Shooting ranges and police and army trainers need a target that moves between positions and appears on command, with nobody near it. They need a radio-controlled tracked carrier for a pop-up target. It takes a target lifter across grass, gravel and mud, in rain and sun. The figure must show as soon as the nose leaves cover, so the lifter stands close behind it.

A specialist maker of range equipment sells the carrier through dealers, who replace tracks and batteries with hand tools. Anyone beside it must be able to stop it. That stop, or loss of radio, must cut the drive and hold the carrier on a slope. The hand stop may not rely on software.

The lifter is given. It weighs up to 30 kg, with its centre up to 100 mm above its base. Four M8 bolts hold it, set as a diamond on a 110 mm circle. It needs 24 V, 10 A and a trigger signal.

The maker is a sheet-metal and machine shop. It has no moulds or press dies, and its deburring machine takes only small pieces.

| Target | Value |
|---|---|
| Yearly volume | 100 |
| Width, for gates | 850 mm at most |
| Length, for vans | 850 mm at most |
| Height of body, aerial aside | 320 mm at most |
| Mass without lifter | aim 45 kg, limit 60 kg |
| Lifter's centre behind the nose | 220 mm at most |
| Speed | 0.9 m/s at least |
| Slope, laden | climb, descend and hold 25° |
| Ground clearance | 40 mm at least |
| Supply | 24 V; 900 W for driving, besides the lifter |
| Running time in range use | 1.5 h |
| Sway of a raised target | 80 N m at the mount, any direction |
| Hand leaning anywhere on top | 300 N |

## Design

## What the slope asks of each track

I expect about 51 kg for the carrier, so 81 kg laden. On 25° gravity pulls with 81 × 9.81 × sin 25° = 336 N. Another 64 N, 8% of the weight, covers rolling. The track's cord runs at 80 mm radius on the sprocket, so each side needs 400 × 0.08 / 2 = 16 N m. Holding needs 13.4 N m.

Turning on the spot scrubs the tracks sideways. At a friction of 0.7 that takes 795 × 0.7 × 0.395 / 4 = 55 N m. Over a 618 mm gauge this is 89 N per track, or 7.1 N m.

For strength I take:

- 800 N on any one wheel, about twice one side's laden weight;
- 50 N m peak at each sprocket, a pull of 625 N;
- 1,850 N on the idler in reverse, when both runs round it carry that pull plus 300 N of preload.

## A heavy lifter right behind the nose

The mount lies 199 mm behind the nose and 56 mm behind the idler's axle. The carrier's own centre is about 249 mm behind that axle and 135 mm high. The laden centre is then (51 × 249 + 30 × 56) / 81 = 178 mm behind it and about 225 mm high. The carrier tips forward at 178 / 225 = 0.79 g. With the axle 36 mm further back it would tip at 0.63 g, and a ramped stop on 25° already asks 0.635. The motors therefore go at the tail and the battery low on the floor, and the controller ramps speed at 1.5 m/s².

## Layout choices

| Choice | Taken | Rejected, and why |
|---|---|---|
| Driven end | rear | Front drive puts the drive's pull on the idler in every forward climb, not only in reverse |
| Front wheel | 198 mm, against 152 mm behind | An equal 152 mm wheel lowers the front axle from 123 to 100 mm, so it climbs less |
| Motor to sprocket | chain, 13 to 25 teeth | The 13:1 gearmotor alone gives 12.6 N m, short of 16, and its 15 mm output would carry the track's pull |
| Hull | steel tub, aluminium lid | One welded box hides chains and wiring behind small openings |

## From motor to track tooth

Two 350 W, 3,000 rpm gearmotors lie back to back. Each reaches 149 mm inward, so they fill 298 of the 304 mm between their plates. The gearhead's 13:1 and the chain's 25:13 make 25:1, which gives 120 rpm. A motor's 1.11 N m becomes 1.11 × 25 × 0.87 = 24 N m at the sprocket, against 16. Its 0.7 N m spring brake holds 17.5 N m, against 13.4; even so it can tip a laden carrier nose-down on 25°, see below.

At the peak the 06B chain pulls 50 / 0.038 = 1,320 N, against a breaking load of 8.9 kN.

The 20 mm shaft runs in two flange bearing units. The sprocket's side load is 925 + 300 = 1,225 N. Even measured from the outer unit's mounting face, 87.5 mm away, it bends the shaft with 107 N m, or 136 MPa. With 50 N m of torque that makes 147 MPa; normalised C45 yields near 305. Fatigue of the turning shaft at the bearing's seat is still to be worked out. Taken between the mounting faces, the track's pull puts at most 1,225 × 157 / 69.5 = 2.8 kN on the outer unit; a bearing of this size carries about 6.6 kN at rest.

The sprocket has seven parallel-walled pockets in each face, with 3 mm rounds at their mouths, because a guide tooth's tip swings as it enters and leaves.

## Closing the track's loop

A bought corded rubber track, 150 mm wide, has 19 rows at 72 mm. That loop fits the two wheels at 395 mm between axles. Two unsprung 84 mm road wheels a side keep the bottom run on the ground.

The idler's axle sits in a block that slides 30 mm. An M8 jack bolt draws it forward and two M8 bolts clamp it. The idler's load acts 101.5 mm from the block: 1,850 × 101.5 = 188 N m. In the axle's 20 mm shank that is 239 MPa, so I use 42CrMo4, which yields near 750 quenched and tempered. The sharp corner at the block needs a radius and a fatigue sum.

## A tub that works and a lid that lifts off

The 4 mm side plates carry every axle. Their tops fold inward as rails, and the lid rests on these through ledges. Nine screws keep it there. Its skirts end at 138 mm, above the 135.5 mm top of the idler axles, so it lifts off with the tracks on.

Under the mount a channel spans 426 mm. With fore-and-aft sway one leg carries 80 / 0.144 + 150 = 706 N. At mid-span that is 75 N m on 650 mm³, or 116 MPa; 5052-H32 yields near 190, but only about 90 where the payload plate's TIG welds soften it. The channel must be recalculated there, for repeated sway too, or the plate riveted.

| Pieces | Material | Process and what it asks |
|---|---|---|
| Deck, walls, covers, ledges, channel | aluminium 5052-H32, 2 mm | laser, most of them folded; pieces too large for the deburring machine, steel ones too, are brushed by hand before folding |
| Floor pan | steel DC01, 1.5 mm | laser, four folds |
| Side and motor plates, tabs, ribs | steel S355, 4 mm | laser; side plates folded once |
| Cross members, rear hoop | steel S235 tube | sawn; bent |
| Sprockets, idlers | PA6 | turned, then milled; steel sleeves take the screws' preload |
| Sprocket hubs | aluminium 7075-T6 | turned, broached |
| Idler hubs, road wheels, slide blocks, seal carriers | aluminium 6061-T6 | turned or milled; idler hubs and road wheels anodised |
| Drive shafts, road axles | steel C45 | turned or ground, zinc plated |
| Spacers, sleeves, centring rings | steel 11SMnPb30 | turned from bar |

None of these needs a mould or a press die.

## Power, the stop loop and cables

A 24 V, 30 Ah lithium pack feeds a 60 A fuse, main switch, contactor and two-channel driver. The driver gives 25 A a channel; a motor takes 19 A.

One loop through the main switch and two stop buttons feeds the contactor's coil and both brakes. One button is on the rear wall. The other is on the nose's slope, below the deck and behind the nose's edge, because someone beside the nose can't reach the tail. Opening it cuts the drive and applies the springs without software. The control board does the same when radio is lost.

Power cables run along the left of the battery and signals along the right. None crosses a moving joint. Only the front stop button's two leads go to the lid, and they pull off its contacts when the lid is raised. The lifter's socket is on the rear wall, where a tube hoop stands 30 mm beyond the stop button.

## Building and repairing it

Weld and coat tub and lid. Fit the rear wall's switches, then shafts, gearmotors, chains, axles and electronics. Set the lid on, and push the front stop button's leads onto its contacts while the lid is still 100 mm up. Lay each track round its four loose wheels and push them onto their axles together, with the slide drawn back, so that no tooth passes over a rim. A worn track comes off the same way. The battery lifts out through the 336 × 190 mm hatch opening.

## Check against the brief

The carrier's release waits for the changes, sums and tests named here, and for the buyer's answer on mass.

| Target | Verdict |
|---|---|
| Volume 100 | Met: no dedicated moulds or dies |
| Width, length, body height | Met: 768, 732 over the hoop, 286 mm |
| Mass | 45 kg aim missed; 60 kg limit met at an estimated 51 kg, to be weighed. Does the buyer take 51 kg? The other 6 would have to come out of the tub's steel or the battery |
| Lifter behind nose | Met: 199 mm, on four M8 threads set as a diamond on 110 mm |
| Speed | Met: 2 turns/s × 0.504 m = 1.0 m/s |
| Climb and hold 25° | Torque met: 24 N m against 16; 17.5 against 13.4. The grip it needs, tan 25° = 0.47, is to be tested on wet grass and mud |
| Descend 25° | Met tail first: an emergency stop asks 0.79 g of 0.96. Missed nose first, where it asks all of the 0.79 there is, see below |
| Clearance | Met: 48 mm under the road axles' collars, 50.5 under the drains |
| Supply | Met: (900 + 240) / 24 = 47.5 A through a 60 A fuse. The lifter's socket takes 15 A and the trigger, but its 10 A fuse must become 15 A for a steady 10 A |
| 1.5 h | To be tested: 720 Wh allows 480 W on average |
| 30 kg and 80 N m sway | Strength not shown: 727 N per bolt, but 116 MPa near the channel's softened welds; balance missed on steep slopes and in hard stops with the target up, see below |
| 300 N hand | Met: 300 × 190 / 4 on a 190 mm wide strip of hatch gives 112 MPa; the beam under the deck behind it sees 111 MPa, both of 190 |
| Stop and hold | Cut-off and brakes met by the loop, with a button at the tail and one at the nose; a stop while moving nose-down on 25° can still tip it, see below |
| Rain, mud and sun | To be tested: laps and five drains, no full seal; electronics stand 28.5 mm above the floor. Their heat under a sunlit lid is to be worked out |
| Hand tools | Met for track and battery |

The weak spot is balance. A ramped stop on 25° asks 0.635 g of the available 0.79. With the gears' losses and the rolling drag, spring brakes of 1 N m could pull with 2 × 25 / 0.87 / 0.08 + 64 = 782 N, or 1.09 of the load on the ground there. At 0.7 N m they still hold 0.7 × 25 = 17.5 N m but pull with 2 × 17.5 / 0.87 / 0.08 + 64 = 567 N: 0.71 on level ground and 0.79 on 25°. That is the whole limit, before the rotors' inertia softens it. An emergency stop nose-down can therefore still tip a laden carrier. The brakes must change: at 0.6 N m they would hold 15 N m and ask 0.69 on 25°, which is then to be tested. Laden descents go tail first, where the limit is 217 / 225 = 0.96. A raised target swaying forward with 80 N m is held only to about 17° nose-down, where 795 × (0.178 × cos 17° − 0.225 × sin 17°) = 83 N m hold the carrier, so targets are raised on flatter ground. A lifter with a higher centre makes this worse. The lifter stays there for a figure that shows at once, so the front axle stands 56 mm ahead of it, at the cost of a 19th row in each track. A tilt sensor, not in the model yet, must keep a target from being raised, or driven on while up, beyond 10°. There 795 × (0.178 × cos 10° − 0.225 × sin 10°) = 108 N m hold the carrier, against the sway's 80 and a ramped stop's 81 × 1.5 × 0.225 = 27. That leaves 1 N m on an estimated mass, so the angle must come down. Even on level ground a hard stop adds 567 × 0.225 = 128 N m to the sway's 80, against 795 × 0.178 = 142 N m, so with a target up the controller must hold the carrier to a creep. This limit is missing too; its speed is to be worked out, then tested.

design.py (build123d, millimetres) builds the pieces and their assembly, and ends with product, the parts list, where each made piece names the folder of its shop programs. Its other words: bodies: what moves as one, the first standing still; joins: how the copies of a body hold; joints: a tree, each at 0 in the pose drawn; stops: copies that meet at the end of a range; couples: gears, screws, belts and cables; rolls: how it runs on the floor; cables: drawn only; order: each copy with the way it comes from, and how far; show: about six seconds of the product at work; along: threaded on before the wire is fixed; carries: the load of its use; yearly: how many are made in a year; spec: the ratings, loads, sizes and flows of such a product; drives: what moves each axis; tools: tool points with their payload. Part 1 of 3:

FILE: design.py
"""Tracked carrier for a pop-up target. The nose points to -y, so the vehicle's left is +x."""

from math import acos, asin, atan, cos, degrees, pi, radians, sin, sqrt, tan

from build123d import *


SIDES = (1, -1)
BASE = (Align.CENTER, Align.CENTER, Align.MIN)
HUNG = (Align.CENTER, Align.CENTER, Align.MAX)

# Stock
SHEET, SHEET_BEND = 1.5, 1.5
PLATE, PLATE_BEND = 4, 4
ALU, ALU_BEND = 2, 2
PAD, PAD_SQUEEZED = 6, 4
GASKET, GASKET_SQUEEZED = 2.4, 1.6
EDGE_BREAK = 0.3  # on the cut edges of the outer panels, before coating
CLEARANCE = {4: 4.5, 5: 5.5, 6: 6.6, 8: 9, 10: 11}
WIDE_CLEARANCE = {5: 6.5, 6: 7.5}  # between folded or welded pieces
PITCH = {3: 0.5, 4: 0.7, 5: 0.8, 6: 1, 8: 1.25, 10: 1.5, 16: 2}
TAP_DRILL = {4: 3.3, 6: 5, 8: 6.8, 10: 8.5}
SEAT_PLAY = 0.01  # h6 seats under bearing rings and hubs
RING_PRESS = 0.02  # outer rings in bored aluminium, N7
PILOT_PLAY, RECESS_PLAY = 0.3, 0.05  # pilots in laser-cut holes, spigots in machined recesses

# Standard parts
CAP_HEAD = {3: (5.5, 2.5), 4: (7, 3), 5: (8.5, 4), 6: (10, 5), 8: (13, 6), 10: (16, 8)}  # ISO 4762: head, key
BUTTON_HEAD = {4: (7.6, 2.2, 2.5), 5: (9.5, 2.75, 3), 6: (10.5, 3.3, 4), 8: (14, 4.4, 5)}  # ISO 7380: head, height, key
LOCK_NUT = {4: (7, 3.2, 5), 6: (10, 5.2, 7), 8: (13, 6.8, 9.2), 16: (24, 14.8, 19.6)}  # flats, hexagon, height
WASHER = {6: (6.4, 12, 1.6), 8: (8.4, 16, 1.6), 10: (10.5, 20, 2), 16: (17, 30, 3)}  # ISO 7089
THICK_WASHER = {4: (4.3, 12, GASKET_SQUEEZED), 8: (8.4, 21, 4)}  # DIN 7349
CLINCH = {4: (5.4, 7.9, 2), 5: (6.4, 8.7, 2)}  # shank, body, height
WELD_NUT = (12.5, 17, 8)  # DIN 929 M10: pilot hole, flats, height
RIVET_NUT = (9, 14, 13, 1.5)  # M6: body, its length, head, its thickness
WELD_STUD = (4, 10, 5.5, 0.8)  # ISO 13918 PT: thread, length, flange, its thickness
B6004, B6202 = (20, 27, 42, 12), (15, 21.4, 35, 11)  # 2RS, sealed on both sides: bore, inner ring, outside, width
CIRCLIP = {42: (44.5, 1.75, 1.85), 35: (37, 1.5, 1.6)}  # DIN 472: groove, thickness, groove width
KEY, PINION_KEY = (6, 25, 3.5, 2.8), (5, 20, 3, 2.3)  # DIN 6885 A: width, length, depth in shaft, depth in hub
STANDOFF = {3: (4.2, 10), 5: (7.1, 30)}  # diameter, length

# Shell
HULL_HALF, DECK_Z = 215, 280
NOSE_Y, NOSE_EDGE_Z, NOSE_FOOT_Z, FOLD_Y = -398, 191, 78, -280
TAIL_Y, TAIL_FACET = 272, 26
LIP_Z, TAIL_LAP = 226, 22  # the lip runs down both corners, over the back wall
CHEEK_Y, SKIRT_Z, NOTCH_R = -333, 138, 8  # the side walls clear the axles inside the track loops
SLOT_X, SLOT_Z, SLOT_W, SLOT_H = 185, 107, 11, 27
MOUNT_Y, MOUNT_PCD, MOUNT_HOLE = -199, 110, 10
CHANNEL_W, CHANNEL_H = 146, 34
MOUNT_PLATE = (170, CHANNEL_W - 2 * (ALU + ALU_BEND), 6)
BOSS, BOSS_PILOT, BOSS_HOLE, BOSS_TAP = (18, 23), (10.2, 1.2), 10.5, (17, 20)
HATCH_Y, HATCH_W, HATCH_L = 1, 388, 220
HATCH_SCREWS = (360, 148)
OPENING = (336, 190, 20)  # width, length, corner radius
COAMING = (2 * (HATCH_Y - MOUNT_Y) - CHANNEL_W, 22, 16)  # length, flange, depth
HATCH_RIB, HATCH_RIBS_APART = (320, 16, 24), 176  # length, flange, depth
COVER_Y, COVER_SKIRT, COVER_RAKE, COVER_PLAY = 140, 32, 32, 0.8
SERVICE_Y, SERVICE = 196, (380, 72)  # opening under the rear cover
BEAM_Y, BEAM_W, BEAM_H = SERVICE_Y - SERVICE[1] / 2, 20, 24
HOOKS_X, HOOK_W, HOOK_FLANGE, HOOK_PLAY, HOOK_TOE, HOOK_RAMP = (-130, 0, 130), 30, 14, 3, 10, 30
PULL_LIP, COVER_SEAL_W = (70, 12), 6
OPENING_R, GASKET_INSET = 10, 1
TAIL_SCREWS_X = (-175, 0, 175)
LIP_SCREW_Z = 238
SIDE_SCREWS_Y, SIDE_SCREW_Z = (-307, -20, 250), 148
LEDGE_W, LEDGE_H = 19, 16
DECK_LINE = [(NOSE_Y, NOSE_FOOT_Z), (NOSE_Y, NOSE_EDGE_Z), (FOLD_Y, DECK_Z), (TAIL_Y - TAIL_FACET, DECK_Z), (TAIL_Y, DECK_Z - TAIL_FACET), (TAIL_Y, SKIRT_Z)]
FACET = Plane((0, TAIL_Y - TAIL_FACET / 2, DECK_Z - TAIL_FACET / 2), x_dir=(1, 0, 0), z_dir=(0, 1, 1))
NOSE_FACE = Plane((0, (NOSE_Y + FOLD_Y) / 2, (NOSE_EDGE_Z + DECK_Z) / 2), x_dir=(1, 0, 0), z_dir=(0, NOSE_EDGE_Z - DECK_Z, FOLD_Y - NOSE_Y))  # the front stop button's slope
WALL_X = HULL_HALF - ALU

# Tracks and wheels
TRACK_X, TRACK_W, TRACK_ROWS = 309, 150, 19
BELT, BELT_EDGE_R, TREAD, TREAD_DRAFT = 8, 2.5, 16, 7
ROOT_BLEND = ((5, 0), (2, 0.7), (0, 2.3))  # height above the belt, flare
IDLER_Y, WHEELBASE = -255, 395
IDLER_D, SPROCKET_D = 198, 152
ROAD_D, ROAD_Y = 84, (-63, 24)
LANE_Z = TREAD + BELT
IDLER_Z, DRIVE_Z, ROAD_Z = (LANE_Z + d / 2 for d in (IDLER_D, SPROCKET_D, ROAD_D))
DRIVE_Y = IDLER_Y + WHEELBASE
IDLER_CORD, SPROCKET_CORD = (IDLER_D + BELT) / 2, (SPROCKET_D + BELT) / 2
TOP_RUN_FALL = 2 * atan((IDLER_CORD - SPROCKET_CORD) / WHEELBASE)
IDLER_WRAP, SPROCKET_WRAP = IDLER_CORD * (pi + TOP_RUN_FALL), SPROCKET_CORD * (pi - TOP_RUN_FALL)
TRACK_LOOP = 2 * WHEELBASE + IDLER_WRAP + SPROCKET_WRAP
TRACK_PITCH = TRACK_LOOP / TRACK_ROWS
FIRST_ROW = 24
LUG = [(10, 9), (23, 3), (36, -1), (36, -7), (70, -15), (70, -3), (51, 1), (46, 6), (39, 3), (27, 9), (6, 26)]  # half of a chevron: across, forward
LUG_HOLLOW = [(10, 11.5), (22, 6), (24, 8.5), (5, 23.5)]
PAD_HOLLOW = [(38.5, -5), (67.5, -12), (67.5, -5), (49.5, -1), (45.5, 3), (38.5, 0)]
STUD_LUG = [(7, -2), (13, -8), (19, -3), (8, 7)]
STUD_HOLLOW = [(7.5, 0.5), (13, -5), (15.5, -3), (7, 4.5)]
STUD_AT, STUD_H, HOLLOW_DEPTH = -15, 14, 1.5
RIB_FIRST, RIB_PITCH, RIB_W, RIB_H, RIB_OUT = 11, 5, 3.4, 0.8, 71
VENT_D, VENT_DEPTH = 1.6, 0.6  # the mould's vents leave a dimple at the inner end of each rib
RIB_IN = (36, 29, 23, 19, 19, 21, 25, 27)
TOOTH_H, TOOTH_ROOT, TOOTH_TIP = 22, (18, 64, 24), (20, 24, 5)  # guide teeth: from and to across, length

# Wheels and axles
RIM_W, RIM_CHAMFER, WHEEL_LIP = 32, 2, 3
IDLER_HUB, ROAD_HUB = (52, 46), (45, 36)  # diameter, width
IDLER_FLANGE, IDLER_PCD, IDLER_RECESS, IDLER_SLEEVE = (82, 10), 68, 86, (6.4, 9.9, 8)
ROAD_RECESS, ROAD_WEB = (47, 76), 6
IDLER_SPACER, ROAD_SPACER = (20.2, 26, 12), (15.2, 21, 4)  # bore, outside, length
IDLER_RIBS, IDLER_RIB_W, IDLER_WEB, IDLER_POCKET, POCKET_R, KEY_HOLE = 8, 6, 6, (48, 90), 7, 18
COGS, SPROCKET_W, SPROCKET_RECESS, COG_HOLE, COG_HOLE_PCD = 7, 66, 80, 20, 118
COG_GAP, COG_GAP_AT, COG_MOUTH_R = 24, 65, 3
SLEEVE, SLEEVE_HOLE = (6.4, 9.9, RIM_W), 10
HUB_D, HUB_FLANGE, HUB_PCD, HUB_SCREWS, HUB_PLAY = 32, (66, 12), 52, 4, 0.1
END_WASHER, PINION_WASHER = (8.4, 36, 4), (5.3, 22, 4)
IDLER_AXLE_D, ROAD_AXLE_D, ROAD_NECK, ROAD_COLLAR, ROAD_PILOT = 25, 20, (26, 24), (36, 6), 13
IDLER_FLATS, ROAD_FLATS = (22, 20, 34), (22, 8, 26)  # across, from, to
RELIEF = (13, 4)  # DIN 76 for M16: diameter, width
IDLER_AXLE_END, IDLER_AXLE_TAIL, ROAD_PILOT_L, CLAMP_GAP = 377, 58, 3.2, 0.8

# Chassis
SHELL_PLAY, NOSE_PLAY = RIVET_NUT[3], 3  # the skirts bear on the heads of the rivet nuts, the lip on the back wall
TUB_X = WALL_X - SHELL_PLAY
INSIDE_X = TUB_X - PLATE
BELLY_Z, GLACIS_Y, FRONT_Y, BACK_TOP_Z = 52, -250, -383, 250
RAIL_Z, RAIL_W, CORNER_R = 165, 24, 3
FLOOR_Z, BACK_Y = BELLY_Z + SHEET, TAIL_Y - ALU
GLACIS = (NOSE_FOOT_Z - BELLY_Z) / (GLACIS_Y - NOSE_Y)
PAN_LINE = [(FRONT_Y, RAIL_Z - SHEET), (FRONT_Y, BELLY_Z + GLACIS * (GLACIS_Y - FRONT_Y)), (GLACIS_Y, BELLY_Z), (BACK_Y, BELLY_Z), (BACK_Y, BACK_TOP_Z)]
TUBE, TUBE_WALL, TUBE_R, TUBE_HALF, TUBE_Y = 20, 1.5, 2, 203, (-104, 66)
TUBE_TOP = RAIL_Z - PLATE
TAB, TAB_Z = (44, 54), 106
AXLE_RIB_W, AXLE_RIBS_APART, AXLE_RIB_RELIEF = (28, 14), 36, 4  # wide at the floor and at the rail
DRAINS, DRAIN_D = [(180, -235), (-180, -235), (182, 252), (0, 252), (-182, 252)], 12
MOTOR_PLATE_X, MOTOR_PLATE_Y, MOTOR_PLATE_Z, MOTOR_EAR = 152, TUBE_Y[1] + TUBE / 2, 224, (36, 248)
PLATE_TABS_Y, PLATE_TAB_L, TAB_PLAY = (105, 185), 20, 0.2
WINDOWS = ((230, 100, 46, 64), (242, 178, 26, 62))  # y, z, length, height
HOOP_X, HOOP_Z, HOOP_D, HOOP_R, HOOP_LEG, HOOP_VENT = MOTOR_PLATE_X + PLATE / 2, 95, 16, 32, 24, 3

# Track tensioners
SLACK, TAKE_UP, SLIDE_PLAY = 22, 8, 0.5
JACK_Z, JACK_L, JACK_PLAY = 105, 80, 0.2
BLOCK_T, BLOCK_Y, BLOCK_Z, BLOCK_R = 33, (-82, 94), (-28, 16), 5
BLOCK_STEP_Y, BLOCK_TAIL_T = 22, 18
CLAMP_AT, CLAMP_L = 58, 25
CLAMP_TAP, JACK_TAP, END_TAP, ROAD_TAP = (23, 28), (48, 53), (20, 25), (23, 28)  # thread depth, drill depth

# Drive train
SHAFT_D, SHAFT_X = 20, 116
FLANGE_BOLTS, FLANGE_R, FLANGE_EAR_R, FLANGE_T, FLANGE_H, FLANGE_RING = 90, 30, 11.5, 11, 25.5, (29, 2.3, 33.3)  # UCFL204
FLANGE_SET_Z, FLANGE_RECESS = 29, (50.8, 2)
SPIGOT = (FLANGE_RECESS[0] - RECESS_PLAY, FLANGE_RECESS[1] - 0.2)
CARRIER_T, CARRIER_PILOT, CARRIER_BORE, SEAL, CENTRING_BORE = 10, (44, 3), 28, (20, 35, 7), 36
CHAIN_X, CHAIN_PITCH, ROLLER, CHAIN_GAP, CHAIN_PLATE, COG_T = 175, 9.525, 6.35, 5.72, 8.2, 5.3  # ISO 606 06B-1
PINION_TEETH, WHEEL_TEETH, PINION_ROLLERS, WHEEL_ROLLERS, SPAN_LINKS = 13, 25, 3, 7, 9
PINION_R, WHEEL_R = (CHAIN_PITCH / 2 / sin(pi / n) for n in (PINION_TEETH, WHEEL_TEETH))
PINION_WRAP, WHEEL_WRAP = 2 * pi * PINION_ROLLERS / PINION_TEETH, 2 * pi * WHEEL_ROLLERS / WHEEL_TEETH
CHAIN_CENTRES = sqrt((SPAN_LINKS * CHAIN_PITCH) ** 2 - (WHEEL_R * sin(WHEEL_WRAP) - PINION_R * sin(PINION_WRAP)) ** 2) - WHEEL_R * cos(WHEEL_WRAP) - PINION_R * cos(PINION_WRAP)
PINION_HUB, WHEEL_HUB, WHEEL_SET_Z = (28, 22), (57, 28), 11  # stock 06B-1 sprockets: diameter, length
MOTOR_Z, MOTOR_OFFSET, MOTOR_TRAVEL, MOTOR_PILOT, OUTPUT_D, OUTPUT_TAP = DRIVE_Z + CHAIN_CENTRES, 42, 4, 30, 15, 14
MOTOR_SCREWS = [(y, way * 14) for y in (70, -54) for way in SIDES]  # a spanner reaches the rear pair under the rear cover, the front pair under the hatch
GEARCASE, GEAR_LUG, MOTOR_CAN, BRAKE_CAP, JOURNAL_D = (44, 52, 36), (44, 62, 18), (101, 126), (76, 149), 20
MOTOR_LEADS, MOTOR_LEAD_Y, BRAKE_LEAD, BRAKE_LEAD_Y = (86, 98), 20, 131, 2
GUARD_L, GUARD_W, GUARD_Z, GUARD_SCREW = 80, 34, 226, (25, 240)
APRON_AHEAD, APRON_DROP, APRON_W = 54, 160, 20
MOTOR_FACE_X = MOTOR_PLATE_X + PLATE
CHAIN_FACE_X = CHAIN_X - COG_T / 2
PINION_END_X = CHAIN_X + COG_T / 2
FLANGE_X = TUB_X + CARRIER_T
HUB_X = FLANGE_X + FLANGE_RING[2] + IDLER_SPACER[2]
SHAFT_END_X = TRACK_X + RIM_W / 2
KEYS_X = (CHAIN_FACE_X + WHEEL_HUB[1] / 2, SHAFT_END_X - END_TAP[1] - KEY[1] / 2 - 2)

# Battery and electrics
BATTERY, BATTERY_Y = (260, 100, 120), sum(TUBE_Y) / 2
BATTERY_Z = FLOOR_Z + ALU + PAD_SQUEEZED
BATTERY_TOP = BATTERY_Z + BATTERY[2]
BATTERY_PLAY, TRAY_L, TRAY_LIP, TRAY_WINDOW = 1.5, 146, 20, (130, 60)
STRAP_X, STRAP_W, STRAP_HOLES = 85, 25, 130
POWER_PLUG, CHARGE_PLUG = (10, 21, 20), (8, 15, 16)
POWER_AT, CHARGE_AT, PLUG_SINK, PLUG_GRIP = (45, 0), (-35, 10), 8, 0.02
PANEL, PANEL_Y, PANEL_POSTS = (290, 108), -192, (272, 92)
PANEL_FOOT_Z = BELLY_Z + STANDOFF[5][1]
PANEL_Z = PANEL_FOOT_Z + ALU
DRIVER_X, DRIVER, DRIVER_STUDS, FOOT_T = 82, (90, 84, 30), (78, 72), 4
DRIVER_INPUTS, DRIVER_INPUT_Y, DRIVER_OUTPUT_Y = -32, (-30, -8, 8, 22), (-15, -5, 5, 15)
CONTACTOR_X, CONTACTOR, CONTACTOR_STUDS, POLES = 4, (44, 50), 62, 24
BOARD, BOARD_AT, BOARD_HOLES = (100, 76, 1.6), (-78, -206), (90, 66)
BOARD_Z = PANEL_FOOT_Z + STANDOFF[3][1]
SOCKETS = {"J1": (43, 14), "J2": (14.5, 31), "J3": (43, -7), "J4": (28, 31), "J5": (43, -19), "J6": (-29, 31), "J7": (-9.5, 31), "J8": (5, 31)}
RECEIVER, RECEIVER_AT = (46, 22, 14), (-66, -152)
EAR_T, EAR_Z = 2.5, TUBE_TOP + WELD_STUD[3]
FUSE_HOLDER, BLADE_HOLDER, DIODE, RESISTOR = (56, 20, 22, 72), (34, 14, 20, 48), (26, 20, 16, 38), (28, 16, 16, 40)  # length, width, height, studs apart
FUSE_AT, CHARGE_FUSE_AT = (70, TUBE_Y[1]), (-70, TUBE_Y[1])
CONTROL_FUSE_AT, DIODE_AT, RESISTOR_AT, PAYLOAD_FUSE_AT = ((x, TUBE_Y[0]) for x in (-95, -30, 25, 95))
STOP_AT, SWITCH_AT, CHARGE_SOCKET_AT, PAYLOAD_SOCKET_AT, AERIAL_AT = (0, 203), (0, 135), (-88, 125), (88, 125), (42, 212)
CHARGE_SOCKET, PAYLOAD_SOCKET, SOCKET_OUT = (20, 2, 23), (25, 4, 29), 9  # GX20 and GX25: thread, poles, the nut's flats
BUTTON_HOLE, SOCKET_PLAY, CAP_GRIP, AERIAL_HOLE = 22.3, 0.2, 0.6, 6.5
STOP_DEPTH, SWITCH_DEPTH, SOCKET_DEPTH, AERIAL_DEPTH = 44, 52, 16, 14
AERIAL_OUT, AERIAL_BASE, WHIP_L = 3.5, 14, 155
SADDLE_X, SADDLE_Y, SADDLE = 161, (-65, 25), (40, 14, 30)


# Sketch and placing helpers

def offset_line(line, t):
    """The polyline moved t to its left, with mitred corners."""
    ways = [(Vector(b) - Vector(a)).normalized() for a, b in zip(line, line[1:])]
    lefts = [Vector(-w.Y, w.X) for w in (ways[0], *ways, ways[-1])]
    return [tuple(Vector(p) + (a + b) * (t / (1 + a.dot(b))))[:2] for p, a, b in zip(line, lefts, lefts[1:])]


def outline(points, radii=()):
    """A polygon; radii rounds the corners that it lists as (point, radius)."""
    area = sum(a[0] * b[1] - a[1] * b[0] for a, b in zip(points, [*points[1:], points[0]]))
    with BuildSketch() as sketch:
        Polygon(*(points if area > 0 else points[::-1]), align=None)
        for corner, radius in radii:
            fillet(sketch.vertices().sort_by_distance(corner)[0], radius)
    return sketch.sketch


def folded(line, t, r):
    """Section of a sheet that lies t to the left of a polyline (negative: to the right), bent at r inside."""
    other, radii = offset_line(line, t), []
    for a, b, c, twin in zip(line, line[1:], line[2:], other[1:]):
        hollow_side = (Vector(b) - Vector(a)).cross(Vector(c) - Vector(b)).Z * t > 0
        radii += [(b, r + abs(t) * hollow_side), (twin, r + abs(t) * (not hollow_side))]
    return outline(line + other[::-1], radii)


def half_section(points):
    """A (radius, z) outline, ready to revolve about Z."""
    return Plane.XZ * outline(points)


def both_halves(half):
    return half + [(-x, y) for x, y in half[::-1]]


def grid(w, l, x=0, y=0):
    return [(x + i * w / 2, y + j * l / 2) for i in SIDES for j in (-1, 1)]


def circle_of(d, count, start=0):
    return [(d / 2 * cos(radians(start) + 2 * pi * k / count), d / 2 * sin(radians(start) + 2 * pi * k / count)) for k in range(count)]


def two_circles(r, far_r, apart):
    """Two circles on the Y axis and the land between their tangents."""
    lean = asin((r - far_r) / apart)
    with BuildSketch() as sketch:
        Circle(r)
        with Locations((0, apart)):
            Circle(far_r)
        Polygon(*both_halves([(r * cos(lean), r * sin(lean)), (far_r * cos(lean), apart + far_r * sin(lean))]), align=None)
    return sketch.sketch


def flange_outline():
    with BuildSketch() as sketch:
        with PolarLocations(0, 2):
            add(two_circles(FLANGE_R, FLANGE_EAR_R, FLANGE_BOLTS / 2))
    return sketch.sketch


def outward(side, x, y, z, spin=0):
    """Z points out of that side of the vehicle, X up."""
    return Location(Plane((side * x, y, z), x_dir=(0, 0, 1), z_dir=(side, 0, 0))) * Rot(0, 0, spin)


def inward(side, x, y, z):
    return outward(-side, -x, y, z)


def rearward(x, y, z, way=1):
    """Z points to the rear (way 1) or the nose (way -1), X up."""
    return Location(Plane((x, y, z), x_dir=(0, 0, 1), z_dir=(0, way, 0)))


def on_back(at, z=0, way=1):
    return rearward(at[0], BACK_Y + z, at[1], way)


def downward(x, y, z):
    return Location((x, y, z), (180, 0, 0))


# Shell

def make_deck():
    with BuildPart() as deck:
        extrude(Plane.YZ * folded(DECK_LINE, -ALU, ALU_BEND), amount=HULL_HALF, both=True)
        with BuildSketch(Plane.XY.offset(DECK_Z)):
            with Locations((0, MOUNT_Y)), PolarLocations(MOUNT_PCD / 2, 4):
                Circle(MOUNT_HOLE / 2)
            with Locations((0, HATCH_Y)):
                RectangleRounded(*OPENING)
                with GridLocations(*HATCH_SCREWS, 2, 2):
                    Circle(CLEARANCE[5] / 2)
            with Locations((0, SERVICE_Y)):
                RectangleRounded(*SERVICE, OPENING_R)
        extrude(amount=-ALU, mode=Mode.SUBTRACT)
        with BuildSketch(NOSE_FACE):
            Circle(BUTTON_HOLE / 2)
        extrude(amount=-ALU, mode=Mode.SUBTRACT)
        with BuildSketch(Plane.XZ.offset(-NOSE_Y)):
            with Locations([(side * SLOT_X, SLOT_Z) for side in SIDES]):
                SlotOverall(SLOT_H, SLOT_W, rotation=90)
        extrude(amount=-ALU, mode=Mode.SUBTRACT)
        with BuildSketch(FACET):
            with Locations([(x, 0) for x in TAIL_SCREWS_X]):
                Circle(CLINCH[5][0] / 2)
        extrude(amount=-ALU, mode=Mode.SUBTRACT)
        with BuildSketch(Plane.XZ.offset(-TAIL_Y)):
            with Locations([(x, LIP_SCREW_Z) for x in TAIL_SCREWS_X]):
                Circle(WIDE_CLEARANCE[5] / 2)
            with Locations((0, SKIRT_Z)):
                RectangleRounded(2 * (HULL_HALF - TAIL_LAP), 2 * (LIP_Z - SKIRT_Z), OPENING_R)
        extrude(amount=ALU, mode=Mode.SUBTRACT)
    return deck.part


def make_side_wall():
    top = offset_line(DECK_LINE, -ALU)
    notch, cheek = (CHEEK_Y, SKIRT_Z), (CHEEK_Y, BELLY_Z + GLACIS * (GLACIS_Y - CHEEK_Y))
    with BuildPart() as wall:
        with BuildSketch(Plane.YZ):
            add(outline([*top, notch, cheek], [(p, ALU_BEND) for p in top[1:-1]] + [(notch, NOTCH_R), (cheek, NOTCH_R)]))
            with Locations([(y, SIDE_SCREW_Z) for y in SIDE_SCREWS_Y]):
                Circle(WIDE_CLEARANCE[6] / 2, mode=Mode.SUBTRACT)
        extrude(amount=ALU / 2, both=True)
    return wall.part


def make_payload_channel():
    half = CHANNEL_W / 2
    with BuildPart() as channel:
        extrude(Plane.YZ * folded([(-half, -CHANNEL_H), (-half, 0), (half, 0), (half, -CHANNEL_H)], -ALU, ALU_BEND), amount=WALL_X, both=True)
        with PolarLocations(MOUNT_PCD / 2, 4):
            Hole(BOSS_HOLE / 2)
    return channel.part


def make_payload_plate():  # spreads the pull of a tall load's bolts to the channel's flanges
    with BuildPart() as plate:
        with BuildSketch():
            RectangleRounded(*MOUNT_PLATE[:2], OPENING_R)
            with PolarLocations(MOUNT_PCD / 2, 4):
                Circle(BOSS_HOLE / 2, mode=Mode.SUBTRACT)
        extrude(amount=MOUNT_PLATE[2])
    return plate.part


def ledge(length):
    """An angle inside the shell: it lies on the chassis' rim, carries shell and payload, and shuts the seam."""
    with BuildPart() as angle:
        extrude(Plane.YZ * folded([(0, LEDGE_H), (0, 0), (LEDGE_W, 0)], ALU, ALU_BEND), amount=length / 2, both=True)
    return angle.part


LEDGE_Y = (NOSE_Y + ALU, BACK_Y - SHEET - NOSE_PLAY)


def make_side_ledge():
    return ledge(LEDGE_Y[1] - LEDGE_Y[0])


def make_nose_ledge():
    return ledge(2 * (WALL_X - LEDGE_W))


def boss_section():
    """Outside of a payload boss, from its pilot down; z = 0 bears on the payload plate."""
    (r, length), (pilot_r, pilot_h) = (BOSS[0] / 2, BOSS[1]), (BOSS_PILOT[0] / 2, BOSS_PILOT[1])
    return [(pilot_r - 0.3, pilot_h), (pilot_r, pilot_h - 0.3), (pilot_r, 0), (r - 0.3, 0), (r, -0.3), (r, -length)]


def make_payload_boss():  # blind, so that no rain runs through the mount's holes
    with BuildPart() as boss:
        revolve(half_section([(0, BOSS_PILOT[1]), *boss_section(), (0, -BOSS[1])]), Axis.Z)
        with Locations((0, 0, BOSS_PILOT[1])):
            add(tapped(8, BOSS_TAP), mode=Mode.SUBTRACT)
    return boss.part


def make_deck_beam():
    with BuildPart() as beam:
        extrude(Plane.YZ * folded([(-BEAM_W, 0), (0, 0), (0, -BEAM_H)], -ALU, ALU_BEND), amount=WALL_X, both=True)
    return beam.part


def make_coaming():  # stiffens a side of the hatch's opening and carries its nuts
    length, flange, depth = COAMING
    with BuildPart() as coaming:
        extrude(Plane.XZ * folded([(0, -depth), (0, 0), (flange, 0)], -ALU, ALU_BEND), amount=length / 2, both=True)
        with Locations(((HATCH_SCREWS[0] - OPENING[0]) / 2, 0)), GridLocations(0, HATCH_SCREWS[1], 1, 2):
            Hole(CLINCH[4][0] / 2)
    return coaming.part


def make_hatch():
    with BuildPart() as hatch:
        with BuildSketch():
            RectangleRounded(HATCH_W, HATCH_L, 2)
            with GridLocations(*HATCH_SCREWS, 2, 2):
                Circle(CLEARANCE[4] / 2, mode=Mode.SUBTRACT)
        extrude(amount=ALU)
    return hatch.part


def make_hatch_rib():  # keeps the hatch's long edges down on the gasket
    length, flange, depth = HATCH_RIB
    with BuildPart() as rib:
        extrude(Plane.YZ * folded([(-flange, 0), (0, 0), (0, -depth)], -ALU, ALU_BEND), amount=length / 2, both=True)
    return rib.part


def make_hatch_gasket():
    with BuildPart() as gasket:
        with BuildSketch():
            RectangleRounded(HATCH_W - 2 * GASKET_INSET, HATCH_L - 2 * GASKET_INSET, 2)
            RectangleRounded(*OPENING, mode=Mode.SUBTRACT)
            with GridLocations(*HATCH_SCREWS, 2, 2):
                Circle(THICK_WASHER[4][1] / 2, mode=Mode.SUBTRACT)
        extrude(amount=GASKET)
    return gasket.part


def make_rear_cover():
    under, half = DECK_Z + GASKET_SQUEEZED, HULL_HALF + COVER_PLAY
    fold, foot, flat = TAIL_Y - TAIL_FACET - GASKET_SQUEEZED, under + ALU - COVER_SKIRT, half - ALU_BEND
    skirt_end = fold - ALU_BEND * tan(pi / 8) - 2 * ALU
    with BuildPart() as cover:
        extrude(Plane.YZ * folded([(COVER_Y, under), (fold, under), (TAIL_Y, DECK_Z - TAIL_FACET)], ALU, ALU_BEND), amount=flat, both=True)
        bend = folded(both_halves([(half, under - ALU_BEND - ALU), (half, under)]), -ALU, ALU_BEND)
        extrude(Plane.XZ.offset(-COVER_Y) * bend, amount=skirt_end - COVER_Y, dir=(0, 1, 0))
        top = under - ALU_BEND
        skirt = [(COVER_Y, top), (skirt_end, top), (skirt_end, top - ALU), (fold + ALU + ALU_BEND, top - ALU), (TAIL_Y, DECK_Z - TAIL_FACET), (TAIL_Y, foot), (COVER_Y + COVER_RAKE, foot), (COVER_Y, top - ALU)]
        for side in SIDES:
            extrude(Plane.YZ.offset(side * half) * outline(skirt), amount=ALU, dir=(side, 0, 0))
        with BuildSketch(FACET):  # a lip to lift it by
            with Locations((0, TAIL_FACET / sqrt(2))):
                RectangleRounded(PULL_LIP[0], 2 * PULL_LIP[1], 2 * CORNER_R)
        extrude(amount=ALU)
        with BuildSketch(FACET):
            with Locations([(x, 0) for x in TAIL_SCREWS_X]):
                Circle(WIDE_CLEARANCE[5] / 2)
        extrude(amount=ALU, mode=Mode.SUBTRACT)
    return cover.part


def make_cover_hook():
    """Its toe is a ramp under the deck beam: the cover's screws draw it home over the last 1.4 mm, and the gasket pushes it out again."""
    slope = tan(radians(HOOK_RAMP))
    knee = HOOK_PLAY * slope - (GASKET_SQUEEZED + ALU + BEAM_H)
    with BuildPart() as hook:
        extrude(Plane.YZ * folded([(ALU + HOOK_FLANGE, 0), (0, 0), (0, knee), (-HOOK_TOE, knee - HOOK_TOE * slope)], ALU, ALU_BEND), amount=HOOK_W / 2, both=True)
    return hook.part


def make_cover_gasket():
    with BuildPart() as gasket:
        with BuildSketch():
            RectangleRounded(*(size + 2 * COVER_SEAL_W for size in SERVICE), OPENING_R + COVER_SEAL_W)
            RectangleRounded(*SERVICE, OPENING_R, mode=Mode.SUBTRACT)
        extrude(amount=GASKET)
    return gasket.part


# Chassis

def make_floor_pan():
    dirt_lip = (NOSE_Y + ALU + NOSE_PLAY, RAIL_Z - SHEET)
    with BuildPart() as pan:
        extrude(Plane.YZ * folded([dirt_lip, *PAN_LINE], SHEET, SHEET_BEND), amount=TUB_X, both=True)
        with BuildSketch(Plane.XY.offset(BELLY_Z)):
            with Locations(grid(2 * STRAP_X, STRAP_HOLES, y=BATTERY_Y)):
                Circle(6 / 2)
            with Locations(grid(*PANEL_POSTS, y=PANEL_Y)):
                Circle(STANDOFF[5][0] / 2)
            with Locations(DRAINS):
                Circle(DRAIN_D / 2)
            with Locations([(side * (MOTOR_PLATE_X + PLATE / 2), y) for side in SIDES for y in PLATE_TABS_Y]):
                Rectangle(PLATE + TAB_PLAY, PLATE_TAB_L + TAB_PLAY)
        extrude(amount=SHEET, mode=Mode.SUBTRACT)
        with BuildSketch(Plane.XZ.offset(-FRONT_Y)):
            with Locations([(side * SLOT_X, JACK_Z) for side in SIDES]):
                Circle(CLEARANCE[8] / 2)
        extrude(amount=-SHEET, mode=Mode.SUBTRACT)
        with BuildSketch(Plane.XZ.offset(-BACK_Y)):
            with Locations([(x, LIP_SCREW_Z) for x in TAIL_SCREWS_X]):
                Circle(CLINCH[5][0] / 2)
            with Locations(STOP_AT, SWITCH_AT):
                Circle(BUTTON_HOLE / 2)
            for at, socket in ((CHARGE_SOCKET_AT, CHARGE_SOCKET), (PAYLOAD_SOCKET_AT, PAYLOAD_SOCKET)):
                with Locations(at):
                    Circle((socket[0] + SOCKET_PLAY) / 2)
            with Locations((HOOP_X + PLATE / 2 + HOOP_VENT / 2 + 1, HOOP_Z)):
                Circle(HOOP_VENT / 2)
            with Locations(AERIAL_AT):
                Circle(AERIAL_HOLE / 2)
        extrude(amount=SHEET, mode=Mode.SUBTRACT)
    return pan.part


def make_side_plate_left():
    lower, bend_z, front, back = offset_line(PAN_LINE, SHEET)[1:-1], RAIL_Z - PLATE - PLATE_BEND, FRONT_Y + SHEET, BACK_Y - SHEET
    with BuildPart() as plate:
        with BuildSketch(Plane.YZ):
            add(outline([(front, bend_z), *lower, (back, bend_z)], zip(lower, (CORNER_R, SHEET_BEND, CORNER_R))))
            with Locations((IDLER_Y + (SLACK - TAKE_UP) / 2, IDLER_Z)):
                SlotCenterToCenter(SLACK + TAKE_UP - SLIDE_PLAY, IDLER_AXLE_D + SLIDE_PLAY, mode=Mode.SUBTRACT)
                with GridLocations(2 * CLAMP_AT, 0, 2, 1):
                    SlotCenterToCenter(SLACK + TAKE_UP, CLEARANCE[8], mode=Mode.SUBTRACT)
            with Locations([(y, ROAD_Z) for y in ROAD_Y]):
                Circle((ROAD_PILOT + PILOT_PLAY) / 2, mode=Mode.SUBTRACT)
            with Locations((DRIVE_Y, DRIVE_Z)):
                Circle((CARRIER_PILOT[0] + PILOT_PLAY) / 2, mode=Mode.SUBTRACT)
                with GridLocations(FLANGE_BOLTS, 0, 2, 1):
                    Circle(WELD_NUT[0] / 2, mode=Mode.SUBTRACT)
            with Locations([(y, SIDE_SCREW_Z) for y in SIDE_SCREWS_Y]):
                Circle(RIVET_NUT[0] / 2, mode=Mode.SUBTRACT)
        extrude(amount=-PLATE)
        rail = folded([(0, bend_z - PLATE), (0, RAIL_Z), (-RAIL_W, RAIL_Z)], PLATE, PLATE_BEND)
        extrude(Plane.XZ.offset(-front) * rail, amount=back - front, dir=(0, 1, 0))
    return plate.part


def make_side_plate_right():
    with BuildPart() as plate:
        add(mirror(make_side_plate_left(), about=Plane.YZ, mode=Mode.PRIVATE))
    return plate.part


def make_motor_plate():
    """Like the side plates it stands on the floor and against the back wall, so that their bearing holes line up; two tabs keep it parallel."""
    back, (ear, ear_z), drop = BACK_Y - SHEET, MOTOR_EAR, MOTOR_EAR[1] - MOTOR_PLATE_Z
    corners = [(MOTOR_PLATE_Y, FLOOR_Z), (back, FLOOR_Z), (back, MOTOR_PLATE_Z), (DRIVE_Y + ear + drop, MOTOR_PLATE_Z), (DRIVE_Y + ear, ear_z), (DRIVE_Y - ear, ear_z), (DRIVE_Y - ear - drop, MOTOR_PLATE_Z), (MOTOR_PLATE_Y, MOTOR_PLATE_Z)]
    with BuildPart() as plate:
        with BuildSketch(Plane.YZ):
            add(outline(corners, [(p, CORNER_R) for p in corners[1:2] + corners[3:-1]]))
            with Locations([(y, FLOOR_Z) for y in PLATE_TABS_Y]):
                Rectangle(PLATE_TAB_L, 2 * SHEET)
            with Locations((DRIVE_Y, DRIVE_Z)):
                Circle((CARRIER_PILOT[0] + PILOT_PLAY) / 2, mode=Mode.SUBTRACT)
                with GridLocations(FLANGE_BOLTS, 0, 2, 1):
                    Circle(WELD_NUT[0] / 2, mode=Mode.SUBTRACT)
            with Locations((DRIVE_Y, ear_z)):
                SlotCenterToCenter(2 * (ear_z - MOTOR_Z + MOTOR_TRAVEL), MOTOR_PILOT + SLIDE_PLAY, rotation=90, mode=Mode.SUBTRACT)
            with Locations([(DRIVE_Y + y, MOTOR_Z + z) for y, z in MOTOR_SCREWS]):
                SlotCenterToCenter(2 * MOTOR_TRAVEL, CLEARANCE[6], rotation=90, mode=Mode.SUBTRACT)
            with Locations([(DRIVE_Y + way * GUARD_SCREW[0], GUARD_SCREW[1]) for way in SIDES]):
                Circle(4 / 2, mode=Mode.SUBTRACT)
            for y, z, length, height in WINDOWS:
                with Locations((y, z)):
                    RectangleRounded(length, height, OPENING_R, mode=Mode.SUBTRACT)
        extrude(amount=PLATE / 2, both=True)
    return plate.part


def make_nose_tab():
    with BuildPart() as tab:
        with BuildSketch(Plane.XZ):
            with Locations((INSIDE_X - SLOT_X - TAB[0] / 2, TAB_Z - JACK_Z)):
                Rectangle(*TAB)
            fillet(vertices().group_by(Axis.X)[0], CORNER_R)
            Circle((8 + SLIDE_PLAY) / 2, mode=Mode.SUBTRACT)
        extrude(amount=PLATE / 2, both=True)
    return tab.part


def make_axle_rib():
    """Two of them carry a road axle's moment into the floor and the rail."""
    top, relief = RAIL_Z - PLATE - FLOOR_Z, AXLE_RIB_RELIEF
    with BuildPart() as rib:
        extrude(outline([(0, relief), (relief, 0), (AXLE_RIB_W[0], 0), (AXLE_RIB_W[1], top), (relief, top), (0, top - relief)]), amount=PLATE / 2, both=True)
    return rib.part


def make_cross_member():
    with BuildPart() as tube:
        with BuildSketch(Plane.YZ):
            RectangleRounded(TUBE, TUBE, TUBE_R)
            RectangleRounded(TUBE - 2 * TUBE_WALL, TUBE - 2 * TUBE_WALL, TUBE_R - TUBE_WALL, mode=Mode.SUBTRACT)
        extrude(amount=TUBE_HALF, both=True)
    return tube.part


def make_rear_hoop():
    """Meets a wall or post before the button, key, sockets and aerial do; the motor plates stand behind its ends."""
    reach = HOOP_LEG + HOOP_R
    with BuildPart() as hoop:
        with BuildLine() as path:
            FilletPolyline((-HOOP_X, 0), (-HOOP_X, reach), (HOOP_X, reach), (HOOP_X, 0), radius=HOOP_R)
        with BuildSketch(Plane.XZ):
            with Locations((-HOOP_X, 0)):
                Circle(HOOP_D / 2)
                Circle(HOOP_D / 2 - TUBE_WALL, mode=Mode.SUBTRACT)
        sweep(path=path.wire())
    return hoop.part


def make_drain():
    r = DRAIN_D / 2
    with BuildPart() as drain:
        revolve(half_section([(0, -1.5), (r + 2, -1.5), (r + 3, 0), (r, 0), (r, SHEET), (r + 0.6, SHEET), (r - 0.5, SHEET + 1), (r - 2, SHEET + 1), (r - 2, -0.7), (0, -0.7)]), Axis.Z)
    return drain.part


# Track

def on_track(run):
    """The frame on the cord line, so far past the top of the idler: Y the way it travels, Z outward."""
    run %= TRACK_LOOP
    if run < IDLER_WRAP + WHEELBASE:
        y, z, r, turn, straight = IDLER_Y, IDLER_Z, IDLER_CORD, TOP_RUN_FALL - min(run, IDLER_WRAP) / IDLER_CORD, run - IDLER_WRAP
    else:
        run -= IDLER_WRAP + WHEELBASE
        y, z, r, turn, straight = DRIVE_Y, DRIVE_Z, SPROCKET_CORD, -pi - min(run, SPROCKET_WRAP) / SPROCKET_CORD, run - SPROCKET_WRAP
    frame = Plane((0, y + r * sin(turn), z + r * cos(turn)), x_dir=(-1, 0, 0), z_dir=(0, sin(turn), cos(turn)))
    return Location(frame) * Pos(0, max(straight, 0), 0)


def belt_outline(out):
    """The loop's outline, so far outside the cord line."""
    runs = (0, IDLER_WRAP / 2, IDLER_WRAP, IDLER_WRAP + WHEELBASE, TRACK_LOOP - WHEELBASE - SPROCKET_WRAP / 2, TRACK_LOOP - WHEELBASE)
    p = [tuple((on_track(run) * Pos(0, 0, out)).position)[1:] for run in runs]
    with BuildSketch() as sketch:
        with BuildLine():
            ThreePointArc(*p[:3])
            Line(p[2], p[3])
            ThreePointArc(*p[3:])
            Line(p[5], p[0])
        make_face()
    return sketch.sketch


def tread_lug(half, height, hollows, sink):
    top, crown = both_halves(half), BELT / 2 + height
    section = lambda z, flare: Plane.XY.offset(BELT / 2 + z) * outline(offset_line([top[-1], *top, top[0]], -flare - (height - z) * tan(radians(TREAD_DRAFT)))[1:-1])
    with BuildPart() as lug:
        loft([section(height, 0), *(section(*row) for row in ROOT_BLEND), section(-sink, ROOT_BLEND[-1][1])], ruled=True)
        for hollow in hollows:
            extrude(Plane.XY.offset(crown) * outline(hollow), amount=HOLLOW_DEPTH, dir=(0, 0, -1), mode=Mode.SUBTRACT)
    return lug.part


def tread_rib(side, start):
    with BuildPart() as rib:
        with Locations((side * (RIB_OUT + start) / 2, 0, BELT / 2)):
            Box(RIB_OUT - start, RIB_W, 2 * RIB_H)
        with Locations((side * (start + RIB_W / 2), 0, BELT / 2 + RIB_H)):
            Cylinder(VENT_D / 2, VENT_DEPTH, align=HUNG, mode=Mode.SUBTRACT)
    return rib.part


def guide_tooth(side):
    with BuildPart() as tooth:
        for z, (start, end, length) in ((1 - BELT / 2, TOOTH_ROOT), (-BELT / 2 - TOOTH_H, TOOTH_TIP)):
            with BuildSketch(Plane.XY.offset(z)):
                with Locations((side * (start + end) / 2, 0)):
                    Rectangle(end - start, length)
        loft(ruled=True)
    return tooth.part


def make_track():
    pads = [[(side * x, y) for x, y in PAD_HOLLOW] for side in SIDES]
    lug = tread_lug(LUG, TREAD, [both_halves(LUG_HOLLOW), *pads], 5.5)
    stud = tread_lug(STUD_LUG, STUD_H, [both_halves(STUD_HOLLOW)], 2)
    ribs = [[tread_rib(side, start) for side in SIDES] for start in RIB_IN]
    teeth = [guide_tooth(side) for side in SIDES]
    first_tooth = IDLER_WRAP + WHEELBASE + TRACK_PITCH / 2
    features = []
    for row in range(TRACK_ROWS):
        run = FIRST_ROW + row * TRACK_PITCH
        features += [on_track(run) * lug, on_track(run + STUD_AT) * stud]
        features += [on_track(run + RIB_FIRST + k * RIB_PITCH) * rib for k, pair in enumerate(ribs) for rib in pair]
        features += [on_track(first_tooth + row * TRACK_PITCH) * tooth for tooth in teeth]
    with BuildPart() as track:
        with BuildSketch(Plane.YZ):
            add(belt_outline(BELT / 2))
            add(belt_outline(-BELT / 2), mode=Mode.SUBTRACT)
        extrude(amount=TRACK_W / 2, both=True)
        fillet([edge for end in faces().filter_by(Axis.X) for edge in end.outer_wire().edges()], BELT_EDGE_R)
        add(features)
        split(bisect_by=Plane.XY)  # the tread flattens on the floor
    return track.part


# Wheels

def bearing_bore(hub, bearing, spacer):
    """The bore of a free wheel from its outboard face inward, and the circlip groove's inboard wall."""
    end, seat = hub[1] / 2, (bearing[2] - RING_PRESS) / 2
    lip = WHEEL_LIP - end
    return [(seat + 1, end), (seat, end - 1), (seat, lip), (seat - WHEEL_LIP, lip), (seat - WHEEL_LIP, -end)], lip + 2 * bearing[3] + spacer[2]


def bearing_housing(outside, hub, bearing, spacer):
    bore, groove_z = bearing_bore(hub, bearing, spacer)
    groove_d, _, groove_w = CIRCLIP[bearing[2]]
    with BuildPart() as housing:
        revolve(half_section(outside + bore[::-1]), Axis.Z)
        with Locations((0, 0, groove_z)):
            Cylinder(groove_d / 2, groove_w, align=BASE, mode=Mode.SUBTRACT)
    return housing.part


def flanged_section(d, flange, start, face, end):
    """Outside of a hub from its outboard end inward; a nylon disc lies on the flange's face."""
    r, big, back = (d - HUB_PLAY) / 2, flange[0] / 2, face - flange[1]
    return [(r - 1, end), (r, end - 1), (r, face), (big - 0.5, face), (big, face - 0.5), (big, back + 0.5), (big - 0.5, back), (r, back), (r, start + 1), (r - 1, start)]


def disc_section(d, width, recess, web, bore):
    """Outside and bore of a nylon disc, each from the outboard face to the middle."""
    r, end = d / 2, width / 2
    return [(r - RIM_CHAMFER, end), (r, end - RIM_CHAMFER)], [(recess / 2 + 1, end), (recess / 2, end - 1), (recess / 2, web / 2), (bore / 2 + 1, web / 2), (bore / 2, web / 2 - 1)]


def turned_disc(sizes):
    outside, bore = disc_section(*sizes)
    half = bore[::-1] + outside
    with BuildPart() as disc:
        revolve(half_section(half + [(r, -z) for r, z in half[::-1]]), Axis.Z)
    return disc.part


IDLER_DISC, SPROCKET_DISC = (IDLER_D, RIM_W, IDLER_RECESS, IDLER_SLEEVE[2], IDLER_HUB[0]), (SPROCKET_D, SPROCKET_W, SPROCKET_RECESS, RIM_W, HUB_D)


def idler_hub_section():
    return flanged_section(IDLER_HUB[0], IDLER_FLANGE, -IDLER_HUB[1] / 2, -IDLER_SLEEVE[2] / 2, IDLER_HUB[1] / 2)


def make_idler_hub():
    """The bearings sit in aluminium: nylon swells off them in the wet and the sun."""
    with BuildPart() as hub:
        add(bearing_housing(idler_hub_section(), IDLER_HUB, B6004, IDLER_SPACER))
        with PolarLocations(IDLER_PCD / 2, HUB_SCREWS, 45):
            Hole(6 / 2)
    return hub.part


def idler_pocket():
    """One pocket between two ribs, about the X axis."""
    with BuildSketch() as pocket:
        Circle(IDLER_POCKET[1])
        Circle(IDLER_POCKET[0], mode=Mode.SUBTRACT)
        with PolarLocations(IDLER_D / 4, IDLER_RIBS, 180 / IDLER_RIBS):
            Rectangle(IDLER_D / 2, IDLER_RIB_W, mode=Mode.SUBTRACT)
        add(faces().sort_by(Axis.X)[-1], mode=Mode.REPLACE)
        fillet(vertices(), POCKET_R)
    return pocket.sketch


def make_idler():
    with BuildPart() as idler:
        add(turned_disc(IDLER_DISC))
        for side in SIDES:
            with BuildSketch(Plane.XY.offset(side * IDLER_WEB / 2)):
                with PolarLocations(0, IDLER_RIBS):
                    add(idler_pocket())
            extrude(amount=side * RIM_W, mode=Mode.SUBTRACT)
        with PolarLocations(CLAMP_AT, IDLER_RIBS):  # a key reaches the slide's clamp bolts and the front side screw through these
            Hole(KEY_HOLE / 2)
        with PolarLocations(IDLER_PCD / 2, HUB_SCREWS, 45):
            Hole(SLEEVE_HOLE / 2)
    return idler.part


def road_wheel_section():
    r, hub_r, end, rim = ROAD_D / 2, ROAD_HUB[0] / 2, ROAD_HUB[1] / 2, RIM_W / 2
    half = [(hub_r - 1, end), (hub_r, end - 1), (hub_r, rim), (r - RIM_CHAMFER, rim), (r, rim - RIM_CHAMFER)]
    return half + [(x, -z) for x, z in half[::-1]]


def make_road_wheel():
    with BuildPart() as wheel:
        add(bearing_housing(road_wheel_section(), ROAD_HUB, B6202, ROAD_SPACER))
        with BuildSketch(Plane.XY.offset(ROAD_WEB / 2), Plane.XY.offset(-ROAD_WEB / 2 - RIM_W)):
            Circle(ROAD_RECESS[1] / 2)
            Circle(ROAD_RECESS[0] / 2, mode=Mode.SUBTRACT)
        extrude(amount=RIM_W, mode=Mode.SUBTRACT)
    return wheel.part


def cog_mouth():
    """Centre of the round between a pocket's wall and the rim, and where that round meets the rim."""
    across, out = COG_GAP / 2 + COG_MOUTH_R, SPROCKET_D / 2 - COG_MOUTH_R
    centre = Vector(sqrt(out ** 2 - across ** 2), across)
    return centre, centre * (SPROCKET_D / 2 / out)


def cog_pocket():
    """A tooth's flank bears on the round mouth. Behind it the walls are parallel: the tip swings 11.4 to each side as it enters and leaves."""
    centre, rim = cog_mouth()
    with BuildSketch() as pocket:
        with Locations((COG_GAP_AT, 0)):
            Circle(COG_GAP / 2)
        add(outline([(x, y) for y, x in both_halves([(COG_GAP / 2, COG_GAP_AT), (COG_GAP / 2, centre.X), (centre.Y, centre.X), (1.1 * rim.Y, 1.1 * rim.X)])]))
        with Locations([(centre.X, way * centre.Y) for way in SIDES]):
            Circle(COG_MOUTH_R, mode=Mode.SUBTRACT)
    return pocket.sketch


def make_sprocket():
    with BuildPart() as sprocket:
        add(turned_disc(SPROCKET_DISC))
        for side in SIDES:
            with BuildSketch(Plane.XY.offset(side * RIM_W / 2)):
                with PolarLocations(0, COGS):
                    add(cog_pocket())
            extrude(amount=side * SPROCKET_W, dir=(0, 0, 1), mode=Mode.SUBTRACT)
        with PolarLocations(HUB_PCD / 2, HUB_SCREWS, 45):
            Hole(SLEEVE_HOLE / 2)
        with PolarLocations(COG_HOLE_PCD / 2, COGS, 180 / COGS):
            Hole(COG_HOLE / 2)
    return sprocket.part


def hub_section():
    """Outside and bore, each from the outboard end inward; z = 0 is the inboard end."""
    end, bore = SHAFT_END_X - HUB_X, SHAFT_D / 2
    outside = flanged_section(HUB_D, HUB_FLANGE, 0, end - RIM_W, end)
    return outside, [(bore + 0.5, end), (bore, end - 0.5), (bore, 0.5), (bore + 0.5, 0)]

def make_sprocket_hub():
    outside, bore = hub_section()
    with BuildPart() as hub:
        revolve(half_section(outside + bore[::-1]), Axis.Z)
        with PolarLocations(HUB_PCD / 2, HUB_SCREWS, 45):
            Hole(6 / 2)
        Box(SHAFT_D / 2 + KEY[3], KEY[0], SHAFT_END_X - HUB_X, align=(Align.MIN, Align.CENTER, Align.MIN), mode=Mode.SUBTRACT)
    return hub.part


def ring_section(bore, outside, length, edge=0.3):
    r, big = bore / 2, outside / 2
    return [(big - edge, length), (big, length - edge), (big, edge), (big - edge, 0)], [(r + edge, length), (r, length - edge), (r, 0)]


def turned_ring(sizes):
    outside, bore = ring_section(*sizes)
    with BuildPart() as ring:
        revolve(half_section(outside + bore[::-1]), Axis.Z)
    return ring.part


def make_idler_spacer():
    return turned_ring(IDLER_SPACER)


def make_road_spacer():
    return turned_ring(ROAD_SPACER)


def make_sprocket_sleeve():
    """Takes the screw's preload, under which the nylon would creep."""
    return turned_ring(SLEEVE)


def make_idler_sleeve():
    return turned_ring(IDLER_SLEEVE)


def make_pinion_washer():
    return turned_ring(PINION_WASHER)


def make_end_washer():
    return turned_ring(END_WASHER)


# Axles and shafts

def threaded_end(tip, shoulder):
    """An M16 thread from its chamfered tip to the relief at a shoulder."""
    way, (relief_d, relief_w), r, lead_in = (1 if tip > shoulder else -1), RELIEF, 16 / 2, 0.75 * PITCH[16]
    start = shoulder + way * relief_w
    return [(r - lead_in, tip), (r, tip - way * lead_in), (r, start), (relief_d / 2, start), (relief_d / 2, shoulder)]


def bearing_stack(hub, bearing, spacer):
    """x of the first bearing, the middle spacer, the second bearing, the outer spacer and the nut."""
    stack = [TRACK_X - hub[1] / 2 + WHEEL_LIP]
    for width in (bearing[3], spacer[2]) * 2:
        stack.append(stack[-1] + width)
    return stack


IDLER_STACK, ROAD_STACK = bearing_stack(IDLER_HUB, B6004, IDLER_SPACER), bearing_stack(ROAD_HUB, B6202, ROAD_SPACER)


def idler_axle_section():
    """The outboard and the inboard part, each from its tip to the body; z = 0 bears on the slide block."""
    seat, body = (B6004[0] - SEAT_PLAY) / 2, IDLER_AXLE_D / 2
    shoulder, end, tail = IDLER_STACK[0] - INSIDE_X, IDLER_STACK[4] - INSIDE_X - RELIEF[1], 3 - BLOCK_T
    outer = threaded_end(IDLER_AXLE_END - INSIDE_X, end) + [(seat - 0.5, end), (seat, end - 0.5), (seat, shoulder), (body - 0.3, shoulder), (body, shoulder - 0.3)]
    shank = seat - SEAT_PLAY
    inner = threaded_end(-IDLER_AXLE_TAIL, tail) + [(shank - 0.5, tail), (shank, tail + 0.5), (shank, 0), (body - 0.3, 0), (body, 0.3)]
    return outer, inner


def road_axle_section():
    """The outboard and the inboard part, each from its tip to the collar; z = 0 bears on the side plate."""
    seat, body, neck, collar, pilot = (B6202[0] - SEAT_PLAY) / 2, ROAD_AXLE_D / 2, ROAD_NECK[0] / 2, ROAD_COLLAR[0] / 2, ROAD_PILOT / 2
    shoulder, end, tail, long, thick = ROAD_STACK[0] - TUB_X, ROAD_STACK[3] - TUB_X - CLAMP_GAP, -ROAD_PILOT_L, ROAD_NECK[1], ROAD_COLLAR[1]
    outer = [(seat - 0.5, end), (seat, end - 0.5), (seat, shoulder), (body - 0.3, shoulder), (body, shoulder - 0.3), (body, long + 2), (body + 2, long), (neck - 0.5, long), (neck, long - 0.5),
             (neck, thick + 2), (neck + 2, thick), (collar - 0.5, thick), (collar, thick - 0.5)]
    inner = [(pilot - 0.5, tail), (pilot, tail + 0.5), (pilot, 0), (collar - 0.5, 0), (collar, 0.5)]
    return outer, inner


def axle(section, flats):
    outer, inner = section
    across, start, end = flats
    with BuildPart() as part:
        revolve(half_section([(0, outer[0][1]), *outer, *inner[::-1], (0, inner[0][1])]), Axis.Z)
        with Locations([(0, side * across, start) for side in SIDES]):
            Box(across, across, end - start, align=BASE, mode=Mode.SUBTRACT)
    return part.part


def make_idler_axle():
    return axle(idler_axle_section(), IDLER_FLATS)


def make_road_axle():
    outer, inner = road_axle_section()
    with BuildPart() as part:
        add(axle((outer, inner), ROAD_FLATS))
        with Locations((0, 0, outer[0][1])):
            add(tapped(8, END_TAP), mode=Mode.SUBTRACT)
        with Locations(downward(0, 0, inner[0][1])):
            add(tapped(10, ROAD_TAP), mode=Mode.SUBTRACT)
    return part.part


def tapped(d, depths):
    """A blind tapped hole along -Z."""
    with BuildPart() as hole:
        Cylinder(d / 2, depths[0], align=HUNG)
        Cylinder(TAP_DRILL[d] / 2, depths[1], align=HUNG)
    return hole.part


def keyway(d, key):
    """The seat of a key in a shaft of diameter d along Z, on its +X side."""
    with BuildPart() as seat:
        with BuildSketch(Plane.YZ.offset(d / 2 - key[2])):
            SlotOverall(key[1], key[0], rotation=90)
        extrude(amount=key[0])
    return seat.part


def make_drive_shaft():
    length = SHAFT_END_X - SHAFT_X
    with BuildPart() as shaft:
        Cylinder((SHAFT_D - SEAT_PLAY) / 2, length, align=BASE)
        chamfer(edges().filter_by(GeomType.CIRCLE), 1)
        with Locations([(0, 0, x - SHAFT_X) for x in KEYS_X]):
            add(keyway(SHAFT_D, KEY), mode=Mode.SUBTRACT)
        with Locations((0, 0, length)):
            add(tapped(8, END_TAP), mode=Mode.SUBTRACT)
    return shaft.part


def make_seal_carrier():
    """Its spigot centres the flange unit, and so the shaft, on the seal; its pilot sits in the side plate."""
    with BuildPart() as carrier:
        extrude(flange_outline(), amount=-CARRIER_T)
        Cylinder(SPIGOT[0] / 2, SPIGOT[1], align=BASE)
        with Locations((0, 0, -CARRIER_T)):
            Cylinder(CARRIER_PILOT[0] / 2, CARRIER_PILOT[1], align=HUNG)
        chamfer(edges().group_by(Axis.Z)[0], 0.5)
        with Locations((0, 0, SPIGOT[1])):
            CounterBoreHole(CARRIER_BORE / 2, SEAL[1] / 2, SEAL[2])
        chamfer(edges().group_by(Axis.Z)[-1], 0.5)
        with GridLocations(0, FLANGE_BOLTS, 1, 2):
            Hole(CLEARANCE[10] / 2)
    return carrier.part


def centring_section():
    """Outside of the ring that centres the inner flange unit, from its pilot's end; z = 0 bears on the motor plate."""
    (pilot, deep), (spigot, high) = ((d / 2, length) for d, length in (CARRIER_PILOT, SPIGOT))
    return [(pilot - 0.5, deep), (pilot, deep - 0.5), (pilot, 0), (spigot, 0), (spigot, 0.5 - high), (spigot - 0.5, -high)]


def make_centring_ring():
    outside = centring_section()
    with BuildPart() as ring:
        revolve(half_section([(CENTRING_BORE / 2, outside[0][1]), *outside, (CENTRING_BORE / 2, outside[-1][1])]), Axis.Z)
    return ring.part


def make_slide_block_left():
    with BuildPart() as block:
        with BuildSketch(Plane.YZ):
            with Locations((sum(BLOCK_Y) / 2, sum(BLOCK_Z) / 2)):
                RectangleRounded(BLOCK_Y[1] - BLOCK_Y[0], BLOCK_Z[1] - BLOCK_Z[0], BLOCK_R)
            Circle(B6004[0] / 2, mode=Mode.SUBTRACT)
        extrude(amount=-BLOCK_T)
        with Locations((-BLOCK_TAIL_T, BLOCK_STEP_Y, BLOCK_Z[0])):  # the tail shuts the rear clamp slot
            Box(BLOCK_T, BLOCK_Y[1], BLOCK_Z[1] - BLOCK_Z[0], align=(Align.MAX, Align.MIN, Align.MIN), mode=Mode.SUBTRACT)
        chamfer(edges().filter_by(GeomType.CIRCLE).filter_by(lambda e: abs(e.radius - B6004[0] / 2) < 0.01).sort_by(Axis.X)[-1], 0.5)
        with Locations([outward(1, 0, way * CLAMP_AT, 0) for way in SIDES]):
            add(tapped(8, CLAMP_TAP), mode=Mode.SUBTRACT)
        with Locations(rearward(SLOT_X - INSIDE_X, BLOCK_Y[0], JACK_Z - IDLER_Z, -1)):
            add(tapped(8, JACK_TAP), mode=Mode.SUBTRACT)
    return block.part


def make_slide_block_right():
    with BuildPart() as block:
        add(mirror(make_slide_block_left(), about=Plane.YZ, mode=Mode.PRIVATE))
    return block.part
